**Background**
Our laboratory vacuum ovens dry samples on one heated shelf. Each oven needs a panel-mounted temperature controller: it reads the shelf's sensor, switches the heater, and shows the measured value above the set value. Today a failed controller means opening the oven and rewiring it. We build about 10,000 ovens a year.

**Goals**
- Replace a failed controller from the front, without tools, leaving the wires connected.
- Fit it to the panel without tools.
- Visible display of at least 36 x 25 mm. Four keys that click at under 4 N.
- Read to within 1 °C, up to 250 °C.
- Works cost under 60 dollars.

**Constraints**
- Panel cutout to IEC 61554: 68 +0.7/-0 mm square, in panels 1.2 to 4 mm thick. Front format 72 x 72 mm, with 20 mm clear on either side.
- At most 16 mm before the panel and 120 mm behind its front face. Mass at most 350 g.
- Supply 110 V ±10%, 50/60 Hz. Heater 500 W, 3,000 hours a year for ten years.
- Sensor: three-wire Pt100 to IEC 60751.
- Nine connections: supply (2), heater feed and output (2), free alarm contact (2), sensor (3). Wires end in M3 lugs up to 7 mm wide, and may be pulled with 40 N.
- Mains stays 6 mm from low voltage. Housing plastics, if any, are rated V-0.
- Room air, 5 to 40 °C. The front is wiped with mild detergent and may take 100 N from a leaning hand.
- The maker moulds plastics and assembles electronics. Its presses form no film under 0.25 mm, and its cutting dies leave no web under 3 mm.
- The oven has its own breaker and over-temperature cut-out.

## Design

**What has to come out, and what has to stay**

The replacement rule shapes everything. Pluggable blocks on the back would save the rewiring, but someone would still have to reach behind the panel. So the case and its nine wired terminals stay in the oven, and the bezel draws out forwards with all the electronics.

The case could be folded steel. A sleeve 67.5 mm square and 101 mm long has about 27,300 mm² of wall: 171 g in 0.8 mm steel, against 63 g in 2 mm PC-ABS. My total is 300 g in plastic, so steel takes it to about 410 g and breaks the 350 g limit. It would also need lining against the mains. I mould case and bezel in V-0 PC-ABS, which suits 10,000 a year. The sleeve tapers by 1° to leave its mould, and slides form the vents, clamp slots and latch windows.

**Boards that plug in at the back**

One horizontal board would lie across the rising air. Boards parallel to the panel would leave only the last one within reach of the rear terminals. I stand two boards upright along the sides, 50 mm apart, with a display board across their front. Mains is on one side board, and sensor and alarm are on the other. Angled pin headers join them to the display board, and a nylon spacer keeps them parallel.

Nine terminals at 9.5 mm pitch need 85 mm in one column, and the rear wall is 64 mm wide. They go in two columns, four and five. An empty place parts the alarm contact from the sensor, which leaves 11.6 mm between their pads.

Bought two-part connectors would do the plugging, but cost two housings a side. With the cost aim in mind I stamp the terminal and its contact as one piece of 0.8 mm phosphor bronze, and let it grip the board's own edge. The fork is cut flat from the strip, so no bend sets its force. Its free gap is 0.8 mm and the board is 1.6 mm, so each tine moves 0.4 mm. A tine 16.5 mm long with a mean width of 1.15 mm gives 3 x 110,000 x 0.101 x 0.4 / 16.5³ = 3 N. At its 1.4 mm root that is 3 x 16.5 x 6 / (0.8 x 1.4²) = 189 MPa, which half-hard strip takes. Eighteen tines at a friction of 0.3 drag with 16 N, easy for a hand.

Put in upside down, the mains terminals would feed the sensor board. A rib in the case passes a slot that only the control board has. The power board meets the rib 1.6 mm before the forks.

With the electronics out, a hand fits into the case, and bare forks could be live. So each mains fork stands in a shroud moulded with the case, 30 mm high and slotted for the board. The two alarm forks have it too, as a free contact may switch mains. Its slots are at most 3 mm wide, and the forks end 4.6 mm behind its mouth. They open forwards, so the mould's core draws out. Through open holes the ends of the terminal screws would be in reach too, so a 1.2 mm lid closes each hole towards the electronics, 0.6 mm beyond the screw. Over their last 25 mm, the boards carry no parts or leads within 3 mm of a shrouded fork's track.

**Releasing it with finger and thumb**

Screws in the face need a tool. The 20 mm beside the front leaves room for fingers, so I put a snap arm in each side of the bezel, with its barb behind the panel and its press tab before it. An arm is 1.3 mm thick and roots in the front wall. The barb overlaps the case wall by about 0.7 mm. The tab lies near the root, so the barb moves over four times as far as the tab: 0.2 mm of squeeze is enough. Notches in the display board stop the arm after 0.4 mm. At that point the strain is 1.5 x 1.3 x 0.4 / 6.6² = 1.8%, or about 40 MPa. Repeated use allows about 1.5%, so the notches must be 0.1 mm shallower.

**Switching 500 W**

The heater draws 500 / 110 = 4.5 A. To hold the shelf steady I switch in cycles of about 2 s. A relay good for 100,000 operations would wear out in 56 hours, so I use a triac, and keep a relay for the rare alarm. At about 0.85 V the triac loses 3.8 W; I allow 6 W in the whole case.

Its heat sink is an aluminium extrusion 46 mm long, 30 mm deep and 41.5 mm high, with upright channels. It has about 175 cm² of surface. At 9 W/m²K that gives 3.8 / (0.0175 x 9) = 24 K over the air around it. Top and bottom of the case each have 41 slots of 12 x 2.5 mm, about 1,170 mm². I estimate 56 °C inside in a 40 °C room, so the sink runs near 80 °C.

A small mains transformer would weigh about 100 g and use up the mass limit, so the supply is a potted switching module. The sensor converter works against a 10 ppm/K reference resistor: 30 K of warming shifts a 250 °C reading by under 0.2 °C.

**Sixteen millimetres for display and keys**

LEDs straight behind the glass need about 10 mm to blend. Lit from the edge, guide and films take 2.4 mm. The display board is 65 mm wide and can't enter the case, so the other way would bring the front to about 22 mm, well past the limit.

Window and keys share one face. The window is 41.5 x 29 mm, with the keys in a row below. Bought tactile switches 8 mm high stand on the same board as the display, which sets that board 8.15 mm behind the face. Glass, light guide and the bezel's front wall fit in that depth with 0.6 mm to spare.

The keys are pillows embossed in a polycarbonate film, which also closes the front against dust and cloths. I take 0.254 mm, next to the thinnest the presses form, because a thicker film pushes back harder. Film glued round each key would be stiff, so I leave it free over the whole row, 59.5 x 17.5 mm. That leaves 3.05 mm of tape at the sides and below, just over the smallest web the dies can cut. The window is a hole in the film with a clear pane behind it, held by the same tape. One die cuts both diffuser and reflector, which also helps the cost.

**Gripping the panel**

Screw brackets need a screwdriver behind the panel, and fixed snaps don't suit panels from 1.2 to 4 mm. Two identical clamps in glass-filled nylon hook into keyhole slots, above and below, and click forward along a rack of 0.5 mm pitch. Their spring wings take up what lies between two clicks. I estimate 36 N per clamp at 0.7 mm of bend, so the pair outdoes the 16 N of drag when the electronics are drawn.

**Putting it together**

Melt nine bought brass inserts into the case, press in the terminals and fit their screws. Screw the triac to the sink and the sink to the power board. Join the side boards with the spacer and link cable, solder their headers to the finished display board, and screw that into the bezel. Lay in pane, tape and film. Slide the unit home, calibrate it and test the insulation. The clamps go on at the oven.

**Check against the brief**

- Replacement from the front, no tools, wires left on: met in layout, with the pull still to be tested. Pulling on the tabs alone works against the barbs, and I expect it to take a squeeze of 15 to 25 N. The oven must be isolated first, because the mains forks stay behind in the open case. Someone will forget, and a hand fits in there, so the forks stand in shrouds with no slot over 3 mm wide, and lids cover the screws' ends. The first mouldings are to be tried with a test finger.
- Fitting without tools: met in layout, as the clamps click on by hand. The last click may take 36 x 1.2 / 0.7 = 62 N, still to be tried.
- Display: met, 41.5 x 29 mm.
- Key force: to be tested. I estimate up to 3.5 N: 1.6 N from the switch and the rest from the film.
- Reading within 1 °C: to be tested after calibration. The sensor adds its own error, at 250 °C 0.65 °C in class A and 1.55 °C in class B, so the buyer must confirm class A.
- Cost: not costed. Stamped forks, screwless clamps and the shared film die serve it.
- Cutout: met, with a 67.5 mm body. Format: a 72 mm face, but 72.6 mm over the press tabs, which the buyer must allow or I cut flush. In the largest cutout, with the case sitting low, the upper clamp bears on only about 1 mm of panel.
- Panels of 1.2 to 4 mm: met for fit, with the wings bent 0.7 to 1.2 mm of the 1.4 mm they have. Grip after creep, and on that 1 mm, is to be tested.
- Depth: met, 14.3 mm before the panel and 108 mm behind its front face.
- Mass: met, 300 g.
- Supply range, heater duty and 40 °C room: to be tested, also at 121 V, where the triac loses 4.3 W. The sink and air temperatures are estimates. The supply module's life over 30,000 hours is to be worked out.
- Nine connections, three of them for the Pt100: met. The barriers leave 7.9 mm for a 7 mm lug.
- Wire pull: met. Straight out, 40 N puts only 0.6 MPa on an insert's 64 mm² of knurl. Sideways, 4 mm from the insert's middle, it presses the hole's edge with 40 / (4 x 5.7) + 6 x 40 x 4 / (4 x 5.7²) = 9 MPa, where PC-ABS yields at about 50 MPa.
- Mains spacing: met at the terminals, with 11.6 mm between alarm and sensor; on the boards' copper it is still to be measured.
- V-0 housing: met for case, bezel and clamps. The rating of the film and pane, in plain polycarbonate, is to be confirmed.
- Leaning hand: the skirt passes it to the flange and panel, at 100 / (58 x 1.3) = 1.3 MPa on the chamfered rim of one notched side, so the skirt is met. The bar between window and keys is still to be worked out. Keys and window are to be tested: a key passes the load through its switch and the board to four small screws, and a thumb may push the 0.8 mm pane across its 1.8 mm gap onto the glass. In bending it gets there at about 1.8 x 2,300 x 0.8³ / (0.15 x 30²) = 16 N, and the present depth has no room for a pane stiff enough. It must be 1.5 mm thick, with switches and bezel 1 mm deeper, which leaves a 2.1 mm gap and takes 2.1 x 2,300 x 1.5³ / (0.15 x 30²) = 121 N. The front then stands 15.3 mm before the panel, within the limit. The keys need a stop in the bezel, unless the switch is rated for 100 N.
- Wiping: met with a damp cloth, as the film and pane are bonded. The gaps round the press tabs are open and the panel has no gasket, so the front must not be hosed.

design.py (build123d, millimetres) builds the pieces and their assembly, and ends with product, the parts list, where each made piece names the folder of its shop programs. Its other words: bodies: what moves as one, the first standing still; joins: how the copies of a body hold; joints: a tree, each at 0 in the pose drawn; after: joints that move first; holds_by: the pair that keeps a setting, or hand, or load; flexible: thin and springy; stops: copies that meet at the end of a range; order: each copy with the way it comes from, and how far; show: about six seconds of the product at work; stands: false if it is held, hung or bolted down; mounted: what a wall, door or bench holds; comes_out: pulls right out; bends: pressed aside as the other moves; part_of: the larger machine; limbs: a latch, tab or flap that bends as part of its piece; yearly: how many are made in a year; spec: the ratings, loads, sizes and flows of such a product; harnesses: wires and cables with their ends, holds and runs, cut to length.

FILE: design.py
"""Panel-mount PID temperature controller for a vacuum oven, 110 V, with draw-out electronics."""

from math import cos, radians, sin, tan

from build123d import *


# Face. A depth is counted from the front of the bezel, a height ("up") from its middle.
FACE, FACE_R, EDGE_R = 72, 0.8, 0.4
MIDDLE = FACE / 2
OVERLAY, RECESS_R = 65.6, 0.2
WINDOW, WINDOW_R, WINDOW_UP = (41.5, 29), 0.8, 9
KEY, KEY_R, KEY_PITCH, KEY_UP = (11.5, 9.5), 1.3, 15.5, -21
KEY_NAMES = ("set", "shift", "down", "up")
KEYS = [((k - 1.5) * KEY_PITCH, KEY_UP) for k in range(4)]
OVERLAY_T = 0.254
EMBOSS, EMBOSS_DRAFT, TAPE, TAPE_R = 0.3, 25, 0.1, 0.5
RECESS = OVERLAY_T + TAPE
KEY_FIELD, KEY_FIELD_R, STEM_HOLE = (59.5, 17.5), 2, 5  # the film is free over the whole row of keys
PANE, PANE_T, OPENING = (46, 33), 0.8, (43, 30)

# Mouldings
WALL, RIB, DRAFT, RIB_DRAFT, SLOT_DRAFT, PLAY = 2, 1.2, 1, 0.5, 3, 0.15
BEZEL_D, CASE_END = 12, 115
PANEL, FLOOR = BEZEL_D + WALL, CASE_END - WALL  # back of the flange; inside of the rear wall
BODY, BODY_R = 67.5, 3  # passes the 68 +0.7 square cutout of IEC 61554
LIP, LIP_H, LIP_EDGE, LEAD_IN = 1.4, 1.8, 0.4, 0.7
ARM_W, ARM_T, ARM_X = 12, 1.3, 31.4  # latch arms; ARM_X is their outer face
ARM_ROOT_R = ARM_T / 2
BARB, BARB_L, BARB_AT, BARB_PLAY = 1.1, 3, 25, 0.25
GRIPS, GRIP_T, GRIP_PROUD, GRIP_GAP = (7.8, 10.6), 1.6, 0.3, 1  # depths of the two ribs that make an arm's press tab
BOSS_D, PILOT_D, BOARD_HOLE, RIB_H, CROSS_RIB_UP = 4.8, 1.8, 2.4, 4, -11.5
BOSSES = [(s * x, up) for s in (-1, 1) for x, up in ((20, -29.5), (29.3, 29.3))]
VENT, VENT_X, VENT_PITCH, VENTS_FROM = (12, 2.5), 16.4, 4.5, 18
VENTS = [(x, VENTS_FROM + k * VENT_PITCH) for x in (-VENT_X, VENT_X, 0) for k in range(0 if x else 10, 17)]  # the middle row clears the rack

# Display stack
BOARD_T, DISPLAY_BOARD, NOTCH = 1.6, 65, (5.5, 14.5)
SWITCH, SWITCH_BASE_H, SWITCH_H, STEM_D, KEY_GAP, KEY_TRAVEL = 6, 3.5, 8, 3.5, 0.2, 0.25
BOARD_FRONT = OVERLAY_T - EMBOSS + KEY_GAP + SWITCH_H
BOARD_BACK = BOARD_FRONT + BOARD_T
GUIDE, GUIDE_T, FILM = (45, 34), 2, 0.2
FRAME_WALL, FRAME_H, LED_BAY = 1.5, GUIDE_T + 2 * FILM, (2.2, 28)
PEG_D, PEG_HOLE = 1.2, 1.5
PEGS = [(s * 18, s * (GUIDE[1] / 2 + PLAY + FRAME_WALL / 2)) for s in (-1, 1)]
LCD, LCD_T, LCD_LEGS, LCD_PITCH, LCD_LEG = (48, 38), 2.8, 15, 2, (0.5, 0.3)
LCD_ROWS = LCD[1] + LCD_LEG[1]
LEAD_OUT = 1  # soldered leads stand this far out of a board

# Terminals, for M3 lugs to 7 wide
TERMINAL_X, TERMINAL_PITCH, TERMINAL_SCREW_L = 17, 9.5, 8
PLACES = [(k - 2.5) * TERMINAL_PITCH for k in range(6)]
POWER_TERMINALS, CONTROL_TERMINALS = PLACES[:4], PLACES[:2] + PLACES[3:]  # an empty place parts the alarm contact from the sensor
STRIP, BEND_R, CORNER_R, PAD, PAD_HOLE, WASHER, WASHER_T = 0.8, 2.4, 0.4, 7.4, 3.4, 7, 0.8
FORK_W, FORK_Y, FORK_SLOT = 5.6, 2, 1  # FORK_Y: from the screw to the fork's middle plane
BEND_Y = FORK_Y - STRIP / 2 - BEND_R
TANG_BARBS, TANG_BARB, TANG_BARB_L = (3, 4.8), 0.3, 1.3
TINE_AT, TINE_L, TINE_ROOT, TINE_NECK, CREST_L = 7.4, 16.5, 1.4, 0.9, 3.5
FORK_GAP = 0.8  # free; a board spreads each tine by 0.4, which presses with 3 N
INSERT_D, INSERT_L, INSERT_HEAD, SEAT_D, SEAT_H, SEAT_W = 4, 5.7, (6.4, 0.6), 8, 4.5, 3.6
BARRIER_T, BARRIER_H, BARRIER_BACK, BARRIER_L = 1.6, 7, 6, 18.5
SCREW_ROOM, LID_T = 0.5, 1.2  # a lid closes each screw's hole towards the electronics
GUARDED, GUARD_L, GUARD_W = 6, 30, 5  # shrouds on the four mains forks and the two of the alarm
GUARD_BACK, GUARD_HOLLOW, GUARD_SLOTS = 5.4, 4, (3, 2.5)  # from the fork's middle; slots for board and fork, at the mouth

# Side boards: x runs rearward from the display board, z to the parts' side
SPACER_L, SPACER_AF, SPACER_THREAD, SPACER_X, SPACER_UP = 50, 5.5, 8, 51, 14.5
SIDE_X, SIDE_L, SIDE_FRONT, SIDE_REAR = SPACER_L / 2 + BOARD_T, 98, 63, 59.8
FORK_X = SIDE_X - BOARD_T / 2 - TERMINAL_X
KEYWAY_L, KEYWAY_W, KEYWAY_Y = 24, 3, PLACES[2] + FORK_Y  # only the control board has it
HEADER_PINS, HEADER_PITCH, HEADER_PIN, HEADER_ROW, HEADERS = 6, 2.54, 0.64, 4, (-17, 17)
HEADER_X = SIDE_X + HEADER_PITCH / 2
LCD_HOLE, HEADER_HOLE, TRIAC_HOLE, M3, M3_CLEAR = 0.8, 1, 1.1, 3, 3.2

# Ribs that guide the side boards; their lengths count from the rear wall
RAIL_L, RAIL_RAMP, RAILS = 56, 14, [FORK_Y + s * 2 * TERMINAL_PITCH for s in (-1, 1)]
GROOVE_L, GROOVE_H, GROOVE_RAMP = 36, 2.7, (1.2, 5)
STOP_L, STOP_H = 27, 6.8

# Heat sink and TO-220 triac
SINK_AT, SINK_L, SINK_W, SINK_FOOT, SINK_WALL = 59, 46, 30, 13, 4
FINS, FIN_T, FIN_GAP, FIN_R = 5, 2, 5.5, 0.8
SINK_H = SINK_WALL + FINS * (FIN_T + FIN_GAP)
SINK_SCREWS = [(-8.5, y) for y in (-12, 12)]
SINK_PLACE = Location((SINK_AT, FORK_Y), 180)  # on the power board; the fins point away from the supply module
TAB_Z = SINK_WALL + 2 * (FIN_T + FIN_GAP) + FIN_GAP / 2
TRIAC_W, TRIAC_T, TRIAC_H, TAB_T, TAB_H, TAB_HOLE, TAB_HOLE_UP = 10, 4.5, 9.2, 1.3, 15.6, 3.7, 12.8
WAVE_D, WAVE_T = 7, 0.5
LEAD_W, LEAD_T, LEAD_X, LEAD_PITCH = 0.8, 0.5, 2.7, 5.08  # the leads are spread for mains clearance

# Panel clamps, for panels of 1 to 5: y runs rearward from the wings' feet
KEYHOLE_AT, CLAMP_TRAVEL = 10, 12  # a clamp lifts off only at its keyholes
CLAMP_W, CLAMP_T, CLAMP_FROM, CLAMP_TO = 14, 2, 10.4, 34
WING_SPAN, WING_ROOT, WING_TIP, NECK_W = 64, 7.5, 3, 4
WING_STROKE = 1.4  # bent so far, the wings meet the panel in the middle and go no further
HOOKS, HOOK_L, HOOK_T, HOOK_TOE, HOOK_PLAY = (13, 31), 4, 1.5, 1.6, 0.25
PAWL_W, PAWL_T, PAWL_L, PAWL_AT, PAWL_TEETH = 8, 1.3, 16, 46, 4
PAWL_DROP = 0.2  # the pawl lifts the clamp against its hooks, so their play takes nothing from the teeth
TOOTH_PITCH, TOOTH_L, TOOTH_H, RACK_W, RACK_TEETH = 0.5, 0.45, 0.4, 8.6, 28
OVERRUN = 0.3  # from the wings' feet to the flange, with the pawl at the rack's first tooth
CLAMP_AT = OVERRUN + 4 * TOOTH_PITCH  # as set for a panel of 3

LOW, HIGH = [(Align.CENTER, Align.CENTER, end) for end in (Align.MIN, Align.MAX)]
HALF_TURNS = [Rot(0, 0, 0), Rot(0, 0, 180)]
ROOF = Plane((0, BODY / 2, PANEL), (-1, 0, 0), (0, cos(radians(DRAFT)), sin(radians(DRAFT))))
CLAMP_WALLS = [Plane(turn * ROOF.location) for turn in HALF_TURNS]
BAYS = [turn * Pos(TERMINAL_X, up) for turn, row in zip(HALF_TURNS, (POWER_TERMINALS, CONTROL_TERMINALS)) for up in row]


def level(z):
    return Plane.XY.offset(z)


def grown(size, by):
    return size[0] + 2 * by, size[1] + 2 * by


def room(depth):
    """Half the inside width of the tapered case."""
    return BODY / 2 - WALL - (depth - PANEL) * tan(radians(DRAFT))


def long_edges(part):
    return part.edges().filter_by(GeomType.LINE).filter_by(lambda e: abs(e.tangent_at().Z) > 0.9)


def tab_notch():
    """The opening in the bezel's skirt round a press tab."""
    with BuildPart() as notch:
        with BuildSketch(Plane.YZ.offset(ARM_X)), Locations((0, RECESS + WALL)):
            Rectangle(ARM_W + 2 * GRIP_GAP, BEZEL_D, align=(Align.CENTER, Align.MIN))
        extrude(amount=ARM_ROOT_R)  # level under the arm's root radius, drafted beyond it
        extrude(notch.faces().sort_by(Axis.X)[-1], amount=MIDDLE - ARM_X - ARM_ROOT_R + 1, taper=-DRAFT)
    return notch.part


def latch_arm():
    """Snap arm with a barb behind the panel and a press tab before it"""
    root, tip = RECESS + WALL, BARB_AT + BARB_L
    with BuildPart() as latch:
        with BuildSketch(level(root)), Locations((ARM_X - ARM_T, 0)):
            Rectangle(ARM_T + BARB, ARM_W, align=(Align.MIN, Align.CENTER))
        extrude(amount=tip - root, taper=RIB_DRAFT)
        with BuildSketch(Plane.XZ) as relief:
            with Locations((ARM_X, root)):
                Rectangle(2 * BARB, BARB_AT - root, align=Align.MIN)
            fillet(relief.vertices().group_by(Axis.Y)[0], ARM_ROOT_R)
            with Locations((ARM_X, tip)):
                Polygon((0, 0), (BARB, -BARB_L), (BARB, 0), align=None)
        extrude(amount=ARM_W, both=True, mode=Mode.SUBTRACT)
        with BuildSketch(Plane.YZ.offset(ARM_X)), Locations([(0, depth) for depth in GRIPS]):
            RectangleRounded(ARM_W - 2 * PLAY, GRIP_T, EDGE_R)
        extrude(amount=MIDDLE + GRIP_PROUD - ARM_X, taper=DRAFT)
    return latch.part


def make_bezel():
    """Front frame; z is the depth."""
    notch, latch = tab_notch(), latch_arm()
    with BuildPart() as bezel:
        with BuildSketch(level(BEZEL_D)):
            RectangleRounded(FACE, FACE, FACE_R)
        extrude(amount=-BEZEL_D, taper=DRAFT)
        fillet(bezel.edges().group_by(Axis.Z)[0], EDGE_R)
        with BuildSketch(level(BEZEL_D)):
            RectangleRounded(FACE - 2 * WALL, FACE - 2 * WALL, FACE_R)
        extrude(amount=RECESS + WALL - BEZEL_D, taper=DRAFT, mode=Mode.SUBTRACT)
        fillet(bezel.edges(Select.LAST).group_by(Axis.Z)[0], WALL / 4)
        chamfer(bezel.faces().sort_by(Axis.Z)[-1].inner_wires()[0].edges(), LEAD_IN)  # finds the case's lip
        with BuildSketch():  # recess for the overlay
            RectangleRounded(OVERLAY + 2 * PLAY, OVERLAY + 2 * PLAY, RECESS_R)
        extrude(amount=RECESS, mode=Mode.SUBTRACT)
        with BuildSketch():  # rebate for the pane, and room for the keys to sink
            with Locations((0, WINDOW_UP)):
                RectangleRounded(*grown(PANE, PLAY), WINDOW_R)
            with Locations((0, KEY_UP)):
                RectangleRounded(*KEY_FIELD, KEY_FIELD_R)
        extrude(amount=RECESS + PANE_T, taper=DRAFT, mode=Mode.SUBTRACT)
        with BuildSketch(level(RECESS)):  # window and stem holes
            with Locations((0, WINDOW_UP)):
                RectangleRounded(*OPENING, WINDOW_R)
            with Locations(KEYS):
                Circle(STEM_HOLE / 2)
        extrude(amount=WALL, taper=DRAFT, mode=Mode.SUBTRACT)
        with BuildSketch(level(RECESS + WALL)), Locations(BOSSES):  # bosses of the display board
            Circle(BOSS_D / 2)
        extrude(amount=BOARD_FRONT - RECESS - WALL, taper=DRAFT)
        with BuildSketch(level(RECESS + WALL)):  # ribs tie the bosses to the skirt, and back the bar between window and keys
            with Locations([(x, up + (3 if up > 0 else -3)) for x, up in BOSSES]):
                Rectangle(RIB, 4)
            with Locations((0, CROSS_RIB_UP)):
                Rectangle(FACE - WALL, RIB)
        extrude(amount=RIB_H, taper=RIB_DRAFT)
        with BuildSketch(level(BOARD_FRONT)), Locations(BOSSES):
            Circle(PILOT_D / 2)
        extrude(amount=RECESS + WALL - BOARD_FRONT, taper=DRAFT, mode=Mode.SUBTRACT)
        with BuildSketch(level(RECESS + WALL)), Locations(HALF_TURNS), Locations((ARM_X, 0)):  # cheeks beside the press tabs
            Rectangle(MIDDLE - WALL / 2 - ARM_X, ARM_W + 2 * (GRIP_GAP + RIB), align=(Align.MIN, Align.CENTER))
        extrude(amount=BOARD_FRONT - RECESS - WALL - 2 * PLAY, taper=RIB_DRAFT)
        with Locations(HALF_TURNS):
            add(notch, mode=Mode.SUBTRACT)
            add(latch)
    return bezel.part


def case_room():
    """The hollow of the case."""
    with BuildPart() as hollow:
        with BuildSketch(level(BEZEL_D)):
            Rectangle(2 * room(BEZEL_D), 2 * room(BEZEL_D))
        extrude(amount=FLOOR - BEZEL_D, taper=DRAFT)
        fillet(long_edges(hollow), BODY_R - WALL)
        fillet(hollow.edges().group_by(Axis.Z)[-1], WALL / 4)
        with BuildSketch(level(BEZEL_D)):  # lead-in for the barbs
            Rectangle(2 * (room(BEZEL_D) + LEAD_IN), ARM_W + 4 * GRIP_GAP)
        extrude(amount=2 * LEAD_IN, taper=30)
    return hollow.part


def board_guides():
    """Ramped rails on a side wall steer a board behind the pointed ribs on roof and floor."""
    outer, inner, wall = SIDE_X + PLAY, SIDE_X - BOARD_T - PLAY, room(FLOOR) + WALL - 2 * PLAY
    with BuildPart() as guides:
        with BuildSketch(), Locations([(outer, y) for y in RAILS]):
            Rectangle(wall - outer, WALL, align=(Align.MIN, Align.CENTER))
        extrude(amount=RAIL_L, taper=RIB_DRAFT)
        # the tall rib stops the electronics short of the forks if they go in on their side
        for s, height, length in ((1, GROOVE_H, GROOVE_L), (-1, GROOVE_H, GROOVE_L), (-1, STOP_H, STOP_L)):
            edge = room(FLOOR) - height
            with BuildSketch(), Locations((inner, s * (wall + edge) / 2)):
                Rectangle(WALL, wall - edge, align=(Align.MAX, Align.CENTER))
            extrude(amount=length, taper=RIB_DRAFT)
        with BuildSketch(Plane.XZ):
            with Locations((outer, RAIL_L)):
                Polygon((0, 0), (0, -RAIL_RAMP), (wall - outer, 0), align=None)
            with Locations((inner, GROOVE_L)):
                Polygon((0, 0), (-GROOVE_RAMP[0], 0), (0, -GROOVE_RAMP[1]), align=None)
        extrude(amount=MIDDLE, both=True, mode=Mode.SUBTRACT)
        mirror(about=level(FLOOR / 2), mode=Mode.REPLACE)
    return guides.part


def terminal_holes():
    """Counterbored hole of an insert, and the close slot of a fork, eased for its bend."""
    depth = WALL + SEAT_H
    with BuildPart() as holes:
        for d, length in ((INSERT_D, depth + SCREW_ROOM), INSERT_HEAD):
            Cylinder(d / 2, length, align=HIGH)
        with BuildSketch(level(-depth)), Locations((FORK_X, FORK_Y)):
            Rectangle(FORK_W, FORK_SLOT)
        extrude(amount=depth, taper=-RIB_DRAFT)
        with BuildSketch(), Locations((FORK_X, FORK_Y - BEND_R / 4)):
            Rectangle(FORK_W + 2 * TANG_BARB, FORK_SLOT + BEND_R)
        extrude(amount=-0.75 * BEND_R, taper=SLOT_DRAFT)
    return holes.part


def fork_guard():
    """Shroud round a fork, slotted for the board but too narrow for a finger"""
    wall = room(FLOOR) + WALL - 2 * PLAY - TERMINAL_X
    with BuildPart() as guard:
        with BuildSketch(), Locations((FORK_X - GUARD_BACK, FORK_Y)):
            Rectangle(wall - FORK_X + GUARD_BACK, GUARD_W, align=(Align.MIN, Align.CENTER))
        extrude(amount=-GUARD_L, taper=RIB_DRAFT)
        with BuildSketch(level(-GUARD_L)), Locations((FORK_X, FORK_Y)):  # the board's way
            Rectangle(GUARD_SLOTS[0], 2 * GUARD_W)
        extrude(amount=GUARD_L, taper=RIB_DRAFT, mode=Mode.SUBTRACT)
        with BuildSketch(level(-GUARD_L)), Locations((FORK_X - GUARD_HOLLOW, FORK_Y)):  # room for the tines to spread
            Rectangle(2 * GUARD_BACK, GUARD_SLOTS[1], align=(Align.MIN, Align.CENTER))
        extrude(amount=GUARD_L, taper=RIB_DRAFT, mode=Mode.SUBTRACT)
    return guard.part


def ratchet_teeth(count):
    """Section of a row of teeth that ride forward and hold rearward."""
    with BuildSketch() as row, Locations((PAWL_AT, 0)):
        Rectangle((count - 1) * TOOTH_PITCH + TOOTH_L, CLAMP_T, align=Align.MIN)
        with Locations([(k * TOOTH_PITCH, 0) for k in range(count)]):
            Polygon((0, 0), (TOOTH_L, -TOOTH_H), (TOOTH_L, 0), align=None)
    return row.sketch


def make_case():
    """Vented sleeve with flange, board grooves and terminal barriers; z is the depth"""
    guides, holes, guard = board_guides(), terminal_holes(), fork_guard()
    with BuildPart() as case:
        with BuildSketch(level(PANEL)):
            Rectangle(BODY, BODY)
        extrude(amount=CASE_END - PANEL, taper=DRAFT)
        fillet(long_edges(case), BODY_R)
        fillet(case.edges().group_by(Axis.Z)[-1], WALL)
        with BuildSketch(level(BEZEL_D)):  # flange
            RectangleRounded(FACE, FACE, FACE_R)
        extrude(amount=PANEL - BEZEL_D, taper=DRAFT)
        with BuildSketch(level(BEZEL_D)):  # lip that centres the bezel
            lip = FACE - 2 * (WALL + PLAY)
            RectangleRounded(lip, lip, FACE_R + LIP)
            RectangleRounded(lip - 2 * LIP, lip - 2 * LIP, FACE_R, mode=Mode.SUBTRACT)
            Rectangle(FACE, ARM_W + 4 * GRIP_GAP, mode=Mode.SUBTRACT)
        extrude(amount=-LIP_H)
        chamfer(case.edges().group_by(Axis.Z)[0], LIP_EDGE)
        add(case_room(), mode=Mode.SUBTRACT)
        with Locations(HALF_TURNS):
            add(guides)
        with BuildSketch(level(FLOOR)), Locations((BOARD_T - SIDE_X + 1, -KEYWAY_Y)):  # key rib: the electronics can't go in upside down
            Rectangle(room(FLOOR) - SIDE_X + BOARD_T + 2, WALL, align=(Align.MAX, Align.CENTER))
        extrude(amount=-STOP_L, taper=RIB_DRAFT)
        for size, count in (((BARRIER_T, TERMINAL_PITCH), 1), ((BARRIER_L, BARRIER_T), 2)):  # barriers behind and between the terminals
            with BuildSketch(level(CASE_END)), Locations(BAYS), Locations((-BARRIER_BACK, 0)), GridLocations(0, TERMINAL_PITCH, 1, count):
                Rectangle(*size, align=(Align.MIN, Align.CENTER))
            extrude(amount=BARRIER_H, taper=DRAFT)
        with BuildSketch(level(FLOOR)), Locations(BAYS):  # bosses of inserts and forks
            Circle(SEAT_D / 2)
        extrude(amount=-(SEAT_H + SCREW_ROOM + LID_T), taper=DRAFT)
        with BuildSketch(level(FLOOR)), Locations(BAYS), Locations((INSERT_D / 4, FORK_Y)):
            Rectangle(room(FLOOR) - TERMINAL_X, SEAT_W, align=(Align.MIN, Align.CENTER))
        extrude(amount=-SEAT_H, taper=DRAFT)
        with Locations((0, 0, FLOOR)), Locations(BAYS[:GUARDED]):
            add(guard)
        with Locations((0, 0, CASE_END)), Locations(BAYS):
            add(holes, mode=Mode.SUBTRACT)
        with BuildSketch(*[wall.offset(-WALL - PLAY) for wall in CLAMP_WALLS]):  # vents, and keyholes for the clamps' hooks
            with Locations(VENTS):
                SlotOverall(*VENT)
            for y in HOOKS:
                with Locations((0, y + CLAMP_TRAVEL / 2)), GridLocations(CLAMP_W - HOOK_T, 0, 2, 1):
                    Rectangle(HOOK_T + 3 * PLAY, HOOK_L + CLAMP_TRAVEL)
                with Locations((0, y + KEYHOLE_AT)), GridLocations(CLAMP_W - HOOK_T + HOOK_TOE, 0, 2, 1):
                    Rectangle(HOOK_T + HOOK_TOE + 3 * PLAY, HOOK_L + 2 * PLAY)
        extrude(amount=WALL + 2 * PLAY, taper=-SLOT_DRAFT, mode=Mode.SUBTRACT)
        with BuildSketch(*[Plane(wall.location * Plane.YZ.location) for wall in CLAMP_WALLS]), Locations((OVERRUN, 0)):  # racks
            add(ratchet_teeth(RACK_TEETH))
        extrude(amount=RACK_W / 2, both=True, mode=Mode.SUBTRACT)
        with Locations((0, 0, BARB_AT - BARB_PLAY)):  # latch windows
            Box(FACE, ARM_W + 4 * PLAY, BARB_L + 1, align=LOW, mode=Mode.SUBTRACT)
    return case.part


def make_panel_clamp():
    """Ratchet clip with two spring wings, four hooks and a pawl"""
    with BuildPart() as clamp:
        with BuildSketch() as plan:
            end, foot = WING_SPAN / 2, WING_SPAN / 2 - WING_TIP
            Polygon((0, WING_STROKE), (foot, WING_STROKE), (foot, 0), (end, 0), (end, WING_STROKE + WING_TIP),
                    (NECK_W / 2, WING_STROKE + WING_ROOT), (NECK_W / 2, CLAMP_FROM), (CLAMP_W / 2, CLAMP_FROM),
                    (CLAMP_W / 2, CLAMP_TO), (0, CLAMP_TO), align=None)
            mirror(about=Plane.YZ)
            fillet(plan.vertices().filter_by(lambda v: v.Y < CLAMP_TO), 0.6)
        extrude(amount=CLAMP_T)
        with BuildSketch(Plane.YZ):  # pawl; a fingernail lifts its tail
            with Locations((CLAMP_TO, CLAMP_T - PAWL_T)):
                Rectangle(PAWL_L, PAWL_T, align=Align.MIN)
            add(Pos(0, -PAWL_DROP) * ratchet_teeth(PAWL_TEETH))
        extrude(amount=PAWL_W / 2, both=True)
        with BuildSketch(*[Plane.XZ.offset(-y) for y in HOOKS]):  # hooks
            with Locations((CLAMP_W / 2 - HOOK_T, -WALL - HOOK_PLAY - HOOK_T)):
                Rectangle(HOOK_T, WALL + HOOK_PLAY + HOOK_T, align=Align.MIN)
                Rectangle(HOOK_T + HOOK_TOE, HOOK_T, align=Align.MIN)
            mirror(about=Plane.YZ)
        extrude(amount=HOOK_L / 2, both=True)
    return clamp.part


def key_pillows():
    """The four raised keys."""
    with BuildPart() as pillows:
        with BuildSketch(), Locations(KEYS):
            RectangleRounded(*KEY, KEY_R)
        extrude(amount=EMBOSS, taper=EMBOSS_DRAFT)
    return pillows.part


def make_overlay():
    """Film with four embossed keys; z points to the user."""
    with BuildPart() as overlay:
        with BuildSketch():
            Rectangle(OVERLAY, OVERLAY)
            with Locations((0, WINDOW_UP)):  # the clear field is an opening with a pane behind it
                RectangleRounded(*WINDOW, WINDOW_R, mode=Mode.SUBTRACT)
        extrude(amount=OVERLAY_T)
        with Locations((0, 0, OVERLAY_T)):
            add(key_pillows())
        add(key_pillows(), mode=Mode.SUBTRACT)
    return overlay.part


def make_overlay_adhesive():
    """Double-coated polyester tape"""
    with BuildPart() as tape:
        with BuildSketch():
            RectangleRounded(OVERLAY, OVERLAY, TAPE_R)
            with Locations((0, WINDOW_UP)):
                RectangleRounded(*WINDOW, WINDOW_R, mode=Mode.SUBTRACT)
            with Locations((0, KEY_UP)):
                RectangleRounded(*KEY_FIELD, KEY_FIELD_R, mode=Mode.SUBTRACT)
        extrude(amount=TAPE)
    return tape.part


def make_window_pane():
    """Clear sheet that shuts the window and guards the glass."""
    with BuildPart() as pane:
        with BuildSketch():
            RectangleRounded(*PANE, WINDOW_R)
        extrude(amount=PANE_T)
    return pane.part


def make_optical_film():
    """Diffuser or reflector"""
    with BuildPart() as film:
        with BuildSketch():
            RectangleRounded(*GUIDE, WINDOW_R)
        extrude(amount=FILM)
    return film.part


def make_light_guide():
    """Clear plate, lit from the right; fine white dots printed on its back scatter the light"""
    with BuildPart() as guide:
        with BuildSketch():
            RectangleRounded(*GUIDE, WINDOW_R)
        extrude(amount=GUIDE_T, taper=DRAFT)
    return guide.part


def make_backlight_frame():
    """Rings the light guide, bays the LEDs and carries the glass"""
    with BuildPart() as frame:
        with BuildSketch():
            for by, mode in ((PLAY + FRAME_WALL, Mode.ADD), (PLAY, Mode.SUBTRACT)):
                RectangleRounded(*grown(GUIDE, by), 0.5 + by, mode=mode)
                with Locations((GUIDE[0] / 2, 0)):
                    RectangleRounded(*grown((2 * LED_BAY[0], LED_BAY[1]), by), 0.5 + by, mode=mode)
        extrude(amount=FRAME_H)
        with BuildSketch(), Locations(PEGS):
            Circle(PEG_D / 2)
        extrude(amount=-PEG_D, taper=DRAFT)
    return frame.part


def make_lcd():
    """Segment glass with two rows of legs."""
    with BuildPart() as lcd:
        Box(*LCD, LCD_T, align=LOW)
        with BuildSketch(level(LCD_T / 2)), GridLocations(LCD_PITCH, LCD_ROWS, LCD_LEGS, 2):  # legs
            Rectangle(*LCD_LEG)
        extrude(amount=-(LCD_T / 2 + FRAME_H + BOARD_T + LEAD_OUT))
    return lcd.part


def make_switch_base():
    """6 x 6 surface-mount tactile switch"""
    with BuildPart() as base:
        Box(SWITCH, SWITCH, SWITCH_BASE_H, align=LOW)
        with GridLocations(4.5, 0, 2, 1):
            Box(0.7, 9, 0.3, align=LOW)
        with Locations((0, 0, SWITCH_BASE_H)):
            Hole(STEM_D / 2 + 0.05, SWITCH_BASE_H - 1 + KEY_TRAVEL)
    return base.part


def make_switch_stem():
    """It stands just behind its key; the dome in the base returns it"""
    with BuildPart() as stem:
        with Locations((0, 0, 1)):
            Cylinder(STEM_D / 2, SWITCH_H - 1, align=LOW)
        fillet(stem.edges().sort_by(Axis.Z)[-1], 1)
    return stem.part


def make_display_board():
    """Carries LCD, driver, LEDs and keys"""
    with BuildPart() as board:
        with BuildSketch():
            RectangleRounded(DISPLAY_BOARD, DISPLAY_BOARD, 2)
            with GridLocations(DISPLAY_BOARD, 0, 2, 1):  # room for the latch arms, and their stop when pressed
                RectangleRounded(*NOTCH, 1, mode=Mode.SUBTRACT)
        extrude(amount=BOARD_T)
        with Locations(BOSSES):
            Hole(BOARD_HOLE / 2)
        with Locations((0, WINDOW_UP)):
            with Locations(PEGS):
                Hole(PEG_HOLE / 2)
            with GridLocations(LCD_PITCH, LCD_ROWS, LCD_LEGS, 2):
                Hole(LCD_HOLE / 2)
        with Locations([(s * HEADER_X, up) for s in (-1, 1) for up in HEADERS]), GridLocations(0, HEADER_PITCH, 1, HEADER_PINS):
            Hole(HEADER_HOLE / 2)
    return board.part


def side_board():
    """It tapers with the case, and stands on two pin headers."""
    with BuildPart() as board:
        with BuildSketch() as outline:
            Polygon((0, -SIDE_FRONT / 2), (SIDE_L, -SIDE_REAR / 2), (SIDE_L, SIDE_REAR / 2), (0, SIDE_FRONT / 2), align=None)
            chamfer(outline.vertices().group_by(Axis.X)[-1], 1.5)
        extrude(amount=BOARD_T)
        with Locations([(HEADER_ROW, y) for y in HEADERS]), GridLocations(0, HEADER_PITCH, 1, HEADER_PINS):
            Hole(HEADER_HOLE / 2)
    return board.part


def make_control_board():
    """Carries microcontroller, Pt100 converter, regulator, buzzer and alarm relay"""
    with BuildPart() as board:
        add(side_board())
        with BuildSketch(), Locations((SIDE_L, KEYWAY_Y)):  # passes the case's key rib
            SlotOverall(2 * KEYWAY_L, KEYWAY_W)
        extrude(amount=BOARD_T, mode=Mode.SUBTRACT)
        with Locations((SPACER_X, -SPACER_UP)):
            Hole(M3_CLEAR / 2)
    return board.part


def make_power_board():
    """Carries fuses, supply and triac output"""
    with BuildPart() as board:
        add(side_board())
        with Locations((SPACER_X, SPACER_UP)):
            Hole(M3_CLEAR / 2)
        with Locations(SINK_PLACE):
            with Locations(SINK_SCREWS):
                Hole(M3_CLEAR / 2)
            with Locations((LEAD_X, 0)), GridLocations(0, LEAD_PITCH, 1, 3):
                Hole(TRIAC_HOLE / 2)
    return board.part


def make_board_spacer():
    """Nylon hexagon that ties the side boards together and keeps them parallel"""
    with BuildPart() as spacer:
        with BuildSketch():
            RegularPolygon(SPACER_AF / 2, 6, major_radius=False)
        extrude(amount=SPACER_L)
        with Locations((0, 0, 0), (0, 0, SPACER_L)):
            Cylinder(M3 / 2, 2 * SPACER_THREAD, mode=Mode.SUBTRACT)
    return spacer.part


def make_pin_header():
    """Angled header on the back of a side board"""
    with BuildPart() as header:
        with Locations((HEADER_PITCH / 2, 0, -HEADER_PITCH / 2)):
            Box(HEADER_PITCH, HEADER_PINS * HEADER_PITCH, HEADER_PITCH)
        with Locations((HEADER_ROW + HEADER_PIN / 2, 0, -(HEADER_PITCH + HEADER_PIN) / 2)):
            with GridLocations(0, HEADER_PITCH, 1, HEADER_PINS):
                knee = (Align.MAX, Align.CENTER, Align.MIN)
                Box(7, HEADER_PIN, HEADER_PIN, align=knee)
                Box(HEADER_PIN, HEADER_PIN, 4.4, align=knee)
    return header.part


def sink_section():
    """Extruded comb; the origin is the foot of the triac's seat."""
    with BuildSketch() as section:
        Rectangle(SINK_W, SINK_H, align=(Align.MAX, Align.MIN))
        with Locations([(-SINK_WALL, SINK_WALL + k * (FIN_T + FIN_GAP)) for k in range(FINS)]):
            Rectangle(SINK_W, FIN_GAP, align=(Align.MAX, Align.MIN), mode=Mode.SUBTRACT)
        with Locations((-SINK_FOOT, 0)):
            Rectangle(SINK_W, SINK_WALL, align=(Align.MAX, Align.MIN), mode=Mode.SUBTRACT)
        fillet(section.vertices(), FIN_R)
    return section.sketch


def make_heat_sink():
    """Its fins stand upright between the vents"""
    with BuildPart() as sink:
        with BuildSketch(Plane.XZ):
            add(sink_section())
        extrude(amount=SINK_L / 2, both=True)
        with Locations(*SINK_SCREWS, Pos(0, 0, TAB_Z) * Rot(0, 90, 0)):
            Hole(M3 / 2, SINK_WALL + 1)
    return sink.part


def make_triac():
    """TO-220 with an insulated tab; the origin is the back of its hole"""
    with BuildPart() as triac:
        with Locations((0, 0, -TAB_HOLE_UP)):
            Box(TAB_T, TRIAC_W, TAB_H, align=(Align.MIN, Align.CENTER, Align.MIN))
            Box(TRIAC_T, TRIAC_W, TRIAC_H, align=(Align.MIN, Align.CENTER, Align.MIN))
        with Locations(Plane.YZ):
            Hole(TAB_HOLE / 2)
        with BuildSketch(Plane.YZ.offset(LEAD_X)), Locations((0, -TAB_HOLE_UP)):
            for foot in (-LEAD_PITCH, 0, LEAD_PITCH):
                path = [(foot / 2, 0), (foot / 2, -2), (foot, -5), (foot, TAB_HOLE_UP - TAB_Z - BOARD_T - LEAD_OUT)]
                Polygon(*[(y - LEAD_W / 2, z) for y, z in path], *[(y + LEAD_W / 2, z) for y, z in path[::-1]], align=None)
        extrude(amount=LEAD_T / 2, both=True)
    return triac.part


def pad_outline():
    """The screw pad and its arm, as far as the fork's bend."""
    near, far, relief = FORK_X - FORK_W / 2, FORK_X + FORK_W / 2, BEND_Y - STRIP
    with BuildSketch() as pad:
        Polygon((-PAD / 2, -PAD / 2), (far, -PAD / 2), (far, BEND_Y), (near, BEND_Y), (near, relief), (PAD / 2, relief),
                (PAD / 2, PAD / 2), (-PAD / 2, PAD / 2), align=None)
        fillet(pad.vertices().filter_by(lambda v: abs(v.Y - BEND_Y) > CORNER_R), CORNER_R)
    return pad.sketch


def fork_outline():
    """Barbed tang and two tapered tines; y counts from the pad's underside."""
    edge, crest = FORK_W / 2, TINE_AT + TINE_L
    root, neck = edge - TINE_ROOT, edge - TINE_NECK
    barbs = [p for y in TANG_BARBS for p in ((edge, y), (edge + TANG_BARB, y), (edge, y + TANG_BARB_L))]
    with BuildSketch() as fork:
        with BuildLine():
            Polyline((0, TINE_AT - root), (0, BEND_R), (edge, BEND_R), *barbs, (edge, crest + CREST_L), (neck, crest + CREST_L))
            ThreePointArc((neck, crest + CREST_L), (FORK_GAP / 2, crest), (neck, crest - CREST_L))
            Line((neck, crest - CREST_L), (root, TINE_AT))
            RadiusArc((root, TINE_AT), (0, TINE_AT - root), root)
        make_face()
        mirror(about=Plane.YZ)
    return fork.sketch


def make_terminal():
    """Pressed into the case by its barbed tang; its fork grips both faces of a board"""
    with BuildPart() as terminal:
        with BuildSketch():
            add(pad_outline())
        extrude(amount=STRIP)
        with BuildSketch(Plane.YZ.offset(FORK_X)), Locations((BEND_Y, -BEND_R)):
            Circle(BEND_R + STRIP)
            Circle(BEND_R, mode=Mode.SUBTRACT)
            Rectangle(PAD, PAD, align=Align.MIN, mode=Mode.INTERSECT)
        extrude(amount=FORK_W / 2, both=True)
        with BuildSketch(Plane((FORK_X, FORK_Y, 0), (1, 0, 0), (0, 1, 0))):
            add(fork_outline())
        extrude(amount=STRIP / 2, both=True)
        Hole(PAD_HOLE / 2)
    return terminal.part


def make_clamp_washer():
    """Captive on its screw, and square, so that the barriers keep it from turning"""
    with BuildPart() as washer:
        with BuildSketch():
            RectangleRounded(WASHER, WASHER, WASHER_T)
            Circle(M3_CLEAR / 2, mode=Mode.SUBTRACT)
        extrude(amount=WASHER_T)
    return washer.part


def make_wave_washer():
    """It keeps a sink screw tight as the sink warms and cools"""
    with BuildPart() as washer:
        Cylinder(WAVE_D / 2, WAVE_T, align=LOW)
        Hole(M3_CLEAR / 2)
    return washer.part


def make_terminal_insert():
    """Brass heat-set insert; its head bears the wire's clamping force"""
    with BuildPart() as insert:
        for d, length in ((INSERT_D, INSERT_L), INSERT_HEAD):
            Cylinder(d / 2, length, align=HIGH)
        Hole(M3 / 2)
    return insert.part


def make_screw(d, length, head_d, head_h):
    """Pan head with a cross recess"""
    with BuildPart() as screw:
        Cylinder(head_d / 2, head_h, align=LOW)
        fillet(screw.edges().sort_by(Axis.Z)[-1], head_h / 2)
        with Locations((0, 0, -length)):
            Cylinder(d / 2, length, align=LOW)
        with Locations((0, 0, head_h)), PolarLocations(0, 2, angular_range=180):
            Box(d, d / 5, head_h, mode=Mode.SUBTRACT)
    return screw.part


def facing(depth, x=0, up=0):
    """Place of a piece whose z points to the user."""
    return Location((x, depth, MIDDLE + up), (90, 0, 0))


# Places: z of the housing runs rearward; the two side boards are half a turn apart.
HOUSING = Plane((0, 0, MIDDLE), (-1, 0, 0), (0, 1, 0)).location
POWER, CONTROL = [HOUSING * turn * Plane((SIDE_X, 0, BOARD_BACK), (0, 0, 1), (-1, 0, 0)).location for turn in HALF_TURNS]
SINK = POWER * SINK_PLACE * Pos(0, 0, BOARD_T)
SINK_SEATS = [SINK * Location((TAB_T, 0, TAB_Z), (0, 90, 0)), *(SINK * Location((x, y, -BOARD_T), (180, 0, 0)) for x, y in SINK_SCREWS)]
SPACER_SEATS = [side * Location((SPACER_X, y, 0), (180, 0, 0)) for side, y in ((POWER, SPACER_UP), (CONTROL, -SPACER_UP))]
SEATS = [HOUSING * bay * Pos(0, 0, CASE_END) for bay in BAYS]
CLAMPS = [Plane(HOUSING * wall.location * Pos(0, CLAMP_AT, PAWL_DROP)) for wall in CLAMP_WALLS]

if __name__ == "__main__":
    film, base, stem, header = make_optical_film(), make_switch_base(), make_switch_stem(), make_pin_header()
    terminal, washer, clamp = make_terminal(), make_clamp_washer(), make_panel_clamp()
    m3_screw, terminal_screw = [make_screw(M3, length, 5.6, 2.4) for length in (6, TERMINAL_SCREW_L)]
    tapping_screw, wave_washer, insert = make_screw(2.2, 6.5, 4.2, 1.8), make_wave_washer(), make_terminal_insert()
    assembly = Compound(children=[
        HOUSING * make_case(),  # Case-1
        HOUSING * make_bezel(),  # Bezel-1
        facing(OVERLAY_T) * make_overlay(),  # Overlay-1
        facing(RECESS) * make_overlay_adhesive(),  # Overlay adhesive-1
        facing(RECESS + PANE_T, up=WINDOW_UP) * make_window_pane(),  # Window pane-1
        facing(BOARD_FRONT - FRAME_H, up=WINDOW_UP) * make_lcd(),  # LCD-1
        facing(BOARD_FRONT - FILM - GUIDE_T, up=WINDOW_UP) * film,  # Diffuser-1
        facing(BOARD_FRONT - FILM, up=WINDOW_UP) * make_light_guide(),  # Light guide-1
        facing(BOARD_FRONT, up=WINDOW_UP) * film,  # Reflector-1
        facing(BOARD_FRONT, up=WINDOW_UP) * make_backlight_frame(),  # Backlight frame-1
        *[facing(BOARD_FRONT, *key) * base for key in KEYS],  # Switch base
        *[facing(BOARD_FRONT, *key) * stem for key in KEYS],  # Switch stem
        facing(BOARD_BACK) * make_display_board(),  # Display board-1
        *[HOUSING * Pos(*boss, BOARD_BACK) * tapping_screw for boss in BOSSES],  # Bezel screw
        CONTROL * make_control_board(),  # Control board-1
        *[side * Pos(0, y) * header for side in (CONTROL, POWER) for y in HEADERS],  # Pin header
        POWER * make_power_board(),  # Power board-1
        POWER * Pos(SPACER_X, SPACER_UP, BOARD_T) * make_board_spacer(),  # Board spacer-1
        *[seat * m3_screw for seat in SPACER_SEATS],  # Spacer screw
        SINK * make_heat_sink(),  # Heat sink-1
        SINK * Pos(0, 0, TAB_Z) * make_triac(),  # Triac-1
        *[seat * wave_washer for seat in SINK_SEATS],  # Wave washer
        *[seat * Pos(0, 0, WAVE_T) * m3_screw for seat in SINK_SEATS],  # Sink screw
        *[seat * insert for seat in SEATS],  # Terminal insert
        *[seat * terminal for seat in SEATS],  # Terminal
        *[seat * Pos(0, 0, STRIP) * washer for seat in SEATS],  # Clamp washer
        *[seat * Pos(0, 0, STRIP + WASHER_T) * terminal_screw for seat in SEATS],  # Terminal screw
        *[place.location * clamp for place in CLAMPS],  # Panel clamp
    ])


def copies(name, count):
    return [f"{name}-{k + 1}" for k in range(count)]


def put(names, way, travel):
    return {"put": names, "from": way, "travel": travel}


def m3_thread(male, start, end):
    return {"male": male, "d": M3, "pitch": 0.5, "from": [0, 0, start], "to": [0, 0, end]}


FRONT, REAR, LEFT, RIGHT = [0, -1, 0], [0, 1, 0], [-1, 0, 0], [1, 0, 0]
LATCH_PIVOT, LATCH_SWING, PAWL_SWING = 4.3, 3, 3.5
CLAMP_NAMES, LATCHES = ("top", "bottom"), (("left latch", 1), ("right latch", -1))
VENT_MOUTHS = [(HOUSING * wall.location * Pos(*VENTS[-6], -WALL / 2)).position for wall in CLAMP_WALLS]
LINK = (("+12V", "red", 0.15), ("GND", "black", 0.15), ("HEAT", "yellow", 0.01))
CAPTIVE_SCREW = {"bought": "terminal screw M3 x 8 with captive square washer, nickel-plated steel", "finish": "nickel"}
TERMINALS = copies("Terminal", len(SEATS))

product = {
    "name": "Vacuum oven temperature controller",
    "yearly": 10000,
    "part_of": "vacuum oven",
    "stands": False,
    "mounted": ["Case-1"],
    "pieces": {
        "Case": {"folder": "case", "material": "PC-ABS V0", "finish": "#849294 plastic"},
        "Bezel": {"folder": "bezel", "material": "PC-ABS V0", "finish": "#849294 plastic"},
        "Overlay": {"folder": "overlay", "material": "PC", "finish": "#202221 plastic", "flexible": True},
        "Overlay adhesive": {"folder": "overlay_adhesive", "material": "polyester film", "finish": "black plastic"},  # with acrylic glue
        "Window pane": {"folder": "window_pane", "material": "PC", "finish": "clear"},
        "Diffuser": {"folder": "optical_film", "material": "polyester film", "finish": "#e4e8ee plastic"},
        "Reflector": {"folder": "optical_film", "material": "polyester film", "finish": "white plastic"},
        "Light guide": {"folder": "light_guide", "material": "acrylic", "finish": "clear"},
        "Backlight frame": {"folder": "backlight_frame", "material": "ABS V0", "finish": "white plastic"},
        "Display board": {"folder": "display_board", "material": "FR4", "finish": "green"},
        "Control board": {"folder": "control_board", "material": "FR4", "finish": "green"},
        "Power board": {"folder": "power_board", "material": "FR4", "finish": "green"},
        "Heat sink": {"folder": "heat_sink", "material": "aluminium 6063-T6", "finish": "black anodised aluminium"},
        "Terminal": {"folder": "terminal", "material": "phosphor bronze", "finish": "nickel", "flexible": True},
        "Panel clamp": {"folder": "panel_clamp", "material": "PA6-GF30 V0", "finish": "black plastic"},
        "LCD": {"bought": "segment LCD display 48 x 38, negative blue, transmissive, 3.3 V, 30 legs",
                "material": "glass", "finish": "#0b08ff plastic", "grams": 12},
        **{name: {"bought": "tactile switch 6 x 6 x 8 SMD, 1.6 N, 12 V 50 mA", "finish": "black plastic", "grams": 0.2}
           for name in ("Switch base", "Switch stem")},
        "Pin header": {"bought": "angled pin header 1 x 6, 2.54 pitch", "finish": "black plastic", "grams": 0.5},
        "Triac": {"bought": "triac T1635H-6I, 600 V 16 A, junction to 150 C, insulated TO-220", "finish": "black plastic", "grams": 2},
        "Bezel screw": {"bought": "TAPPING 2.2x6.5"},
        "Sink screw": {"bought": "ISO7045 M3x6"},
        "Wave washer": {"bought": "DIN137 M3"},
        "Board spacer": {"bought": "hexagon spacer M3 x 50, nylon, tapped at both ends", "material": "PA6", "finish": "white plastic", "grams": 1.4,
                         "threads": [m3_thread(False, 0, SPACER_THREAD), m3_thread(False, SPACER_L, SPACER_L - SPACER_THREAD)]},
        "Spacer screw": {"bought": "ISO7045 M3x6"},
        "Terminal insert": {"bought": "knurled heat-set insert M3 x 5.7 with head", "material": "brass C360", "finish": "brass", "grams": 0.4,
                            "threads": [m3_thread(False, 0, -INSERT_L)]},
        "Terminal screw": {**CAPTIVE_SCREW, "grams": 0.8, "threads": [m3_thread(True, -WASHER_T, -TERMINAL_SCREW_L)]},
        "Clamp washer": {**CAPTIVE_SCREW, "grams": 0.25},
    },
    "bodies": {
        "case": ["Case-1"],
        "electronics": ["Bezel-1", "Overlay-1", "Overlay adhesive-1", "Window pane-1", "LCD-1", "Diffuser-1", "Light guide-1",
                        "Reflector-1", "Backlight frame-1", "Display board-1", "Control board-1", "Power board-1", "Heat sink-1",
                        "Triac-1", *copies("Switch base", 4), *copies("Bezel screw", 4), *copies("Pin header", 4),
                        *copies("Sink screw", 3), *copies("Wave washer", 3), "Board spacer-1", *copies("Spacer screw", 2)],
        **{f"{name} stem": [f"Switch stem-{k}"] for k, name in enumerate(KEY_NAMES, 1)},
        **{f"{name} clamp": [f"Panel clamp-{k}"] for k, name in enumerate(CLAMP_NAMES, 1)},
    },
    "joins": [
        *[["Overlay adhesive-1", other, "glue"] for other in ("Bezel-1", "Overlay-1", "Window pane-1")],
        ["Backlight frame-1", "Display board-1", "glue"],
        *[[part, "Display board-1", "solder"] for part in ("LCD-1", *copies("Switch base", 4), *copies("Pin header", 4))],
        *[[part, "Control board-1", "solder"] for part in copies("Pin header", 2)],
        *[[part, "Power board-1", "solder"] for part in ("Triac-1", *copies("Pin header", 4)[2:])],
        *[[part, "Case-1", "press"] for part in copies("Terminal insert", len(SEATS))],  # knurled, and melted in
        *[[part, "Case-1", "press"] for part in TERMINALS],  # the barbs bite into the slot's ends
    ],
    "bends": [[part, "Power board-1" if k < len(POWER_TERMINALS) else "Control board-1"] for k, part in enumerate(TERMINALS)],
    "joints": [
        {"name": "draw out", "type": "slide", "on": "case", "moves": "electronics", "at": [0, BEZEL_D, MIDDLE], "axis": FRONT,
         "range": [0, SIDE_L + 3], "comes_out": True, "after": {name: LATCH_SWING for name, _ in LATCHES},
         "holds_by": ["left latch", "Case-1"]},  # both latches hold; finger and thumb squeeze their tabs and pull
        *[{"name": f"{name} key", "type": "slide", "on": "electronics", "moves": f"{name} stem",
           "at": [x, BOARD_FRONT - SWITCH_BASE_H, MIDDLE + up], "axis": REAR, "range": [0, KEY_TRAVEL]}  # the film flexes too
          for name, (x, up) in zip(KEY_NAMES, KEYS)],
        *[{"name": f"{name} clamp", "type": "slide", "on": "case", "moves": f"{name} clamp", "at": place.origin, "axis": place.y_dir,
           "range": [-CLAMP_AT, CLAMP_TRAVEL - CLAMP_AT], "after": {f"{name} pawl": PAWL_SWING}, "holds_by": [copy, "Case-1"]}
          for name, place, copy in zip(CLAMP_NAMES, CLAMPS, copies("Panel clamp", 2))],
    ],
    "limbs": [  # each bends along its length, the latches between the bezel's front wall and their tabs
        *[{"name": name, "of": "Bezel-1", "at": [s * (ARM_T / 2 - ARM_X), LATCH_PIVOT, MIDDLE], "axis": [0, 0, -s], "range": [0, LATCH_SWING],
           "box": [[s * MIDDLE - 7, -(ARM_W + GRIP_GAP) / 2, LATCH_PIVOT], [s * MIDDLE + 7, (ARM_W + GRIP_GAP) / 2, BARB_AT + 2 * BARB_L]]}
          for name, s in LATCHES],
        *[{"name": f"{name} pawl", "of": copy, "at": place.from_local_coords((0, CLAMP_TO, CLAMP_T - PAWL_T / 2)), "axis": place.x_dir,
           "range": [0, PAWL_SWING], "box": [[-PAWL_W, CLAMP_TO + 0.1, -1], [PAWL_W, CLAMP_TO + PAWL_L + 1, CLAMP_T + 1]]}
          for name, place, copy in zip(CLAMP_NAMES, CLAMPS, copies("Panel clamp", 2))],
    ],
    "stops": [
        {"joint": "draw out", "at": 0, "between": ["Bezel-1", "Case-1"]},
        *[{"joint": f"{name} key", "at": KEY_TRAVEL, "between": [f"Switch stem-{k}", f"Switch base-{k}"]} for k, name in enumerate(KEY_NAMES, 1)],
        *[{"joint": f"{name} clamp", "at": at, "between": [f"Panel clamp-{k}", "Case-1"]}
          for k, name in enumerate(CLAMP_NAMES, 1) for at in (-CLAMP_AT, CLAMP_TRAVEL - CLAMP_AT)],
    ],
    "harnesses": [{
        "name": "Board link", "after": "@power",
        "ends": {"power": {"board": "Power board-1", "ref": "J2"}, "control": {"board": "Control board-1", "ref": "J3"}},
        "runs": [{"via": ["power", 48, "control"], "cover": "bonded"}],
        "wires": [[net, f"power.{pin}", f"control.{pin}", f"AWG24 {colour}", amps] for pin, (net, colour, amps) in enumerate(LINK, 1)]}],
    "order": [
        {"put": ["Case-1"]},
        put(copies("Terminal insert", len(SEATS)), REAR, 15),
        put(TERMINALS, REAR, 35),
        put(copies("Clamp washer", len(SEATS)) + copies("Terminal screw", len(SEATS)), REAR, 15),
        {"group": "output", "steps": [{"put": ["Heat sink-1"]},  # with thermal grease on the triac's seat
                                      *[put([part], FRONT, 15) for part in ("Triac-1", "Wave washer-1", "Sink screw-1")]]},
        {"group": "power", "steps": [{"put": ["Power board-1"]}, put(copies("Pin header", 4)[2:], LEFT, 10), put(["@output"], RIGHT, 25),
                                     *[put(copies(part, 3)[1:], LEFT, 15) for part in ("Wave washer", "Sink screw")],
                                     put(["Board spacer-1"], RIGHT, 45), put(["Spacer screw-1"], LEFT, 15)]},
        {"group": "control", "steps": [{"put": ["Control board-1"]}, put(copies("Pin header", 2), RIGHT, 10)]},
        {"group": "sides", "steps": [{"put": ["@control"]}, put(["@power"], LEFT, 30), put(["Spacer screw-2"], RIGHT, 15)]},
        {"group": "electronics", "steps": [
            {"put": ["Display board-1"]},
            put(copies("Switch base", 4) + copies("Switch stem", 4), FRONT, 10),
            *[put([part], FRONT, 15) for part in ("Backlight frame-1", "Reflector-1", "Light guide-1", "Diffuser-1", "LCD-1")],
            put(["@sides"], REAR, 10),
            put(["Bezel-1"], FRONT, 30),
            put(copies("Bezel screw", 4), REAR, SIDE_L + 10),
            *[put([part], FRONT, 10) for part in ("Window pane-1", "Overlay adhesive-1", "Overlay-1")]]},
        put(["@electronics"], FRONT, SIDE_L + 10),
        *[{"put": [copy], "path": [place.y_dir * (KEYHOLE_AT - CLAMP_AT), place.z_dir * 10]}
          for place, copy in zip(CLAMPS, copies("Panel clamp", 2))],
    ],
    "show": [
        {"move": {name: LATCH_SWING for name, _ in LATCHES}, "seconds": 0.2},
        *[{"move": {"draw out": travel}, "seconds": 0.9} for travel in (50, 0)],
        {"move": {name: 0 for name, _ in LATCHES}, "seconds": 0.2},
        {"light": True, "seconds": 1},
        *[{"move": {f"{name} key": travel}, "seconds": 0.3} for name in (*KEY_NAMES, "set") for travel in (KEY_TRAVEL, 0)],
    ],
    "spec": {
        "size": [FACE + 2 * GRIP_PROUD, CASE_END + BARRIER_H + EMBOSS, FACE], "grams": 300, "range_c": [5, 40],
        "volts": 110, "watts": 500,  # the oven's heater, which it switches; 6 W stay in the case
        "work": [{"drive": f"{name} key", "by": "finger", "out": f"{name} key", "travel": KEY_TRAVEL, "newtons": 3.5}  # switch 1.6, film 1.9
                 for name in KEY_NAMES],
        "loads": [{"on": "Bezel-1", "newtons": 100, "way": REAR},  # a hand
                  *[{"on": "Terminal screw-1", "newtons": 40, "way": way} for way in (LEFT, REAR, FRONT)]],  # a wire's pull; a screwdriver's push
        "flows": [{"of": "air", "bar": 0, "in": VENT_MOUTHS[1], "out": VENT_MOUTHS[0]}],  # cooling by convection
        "mates": [["Case-1", "IEC 61554 panel cutout 68 x 68", [0, PANEL, MIDDLE], REAR], ["Terminal insert-1", "M3"]],
    },
}
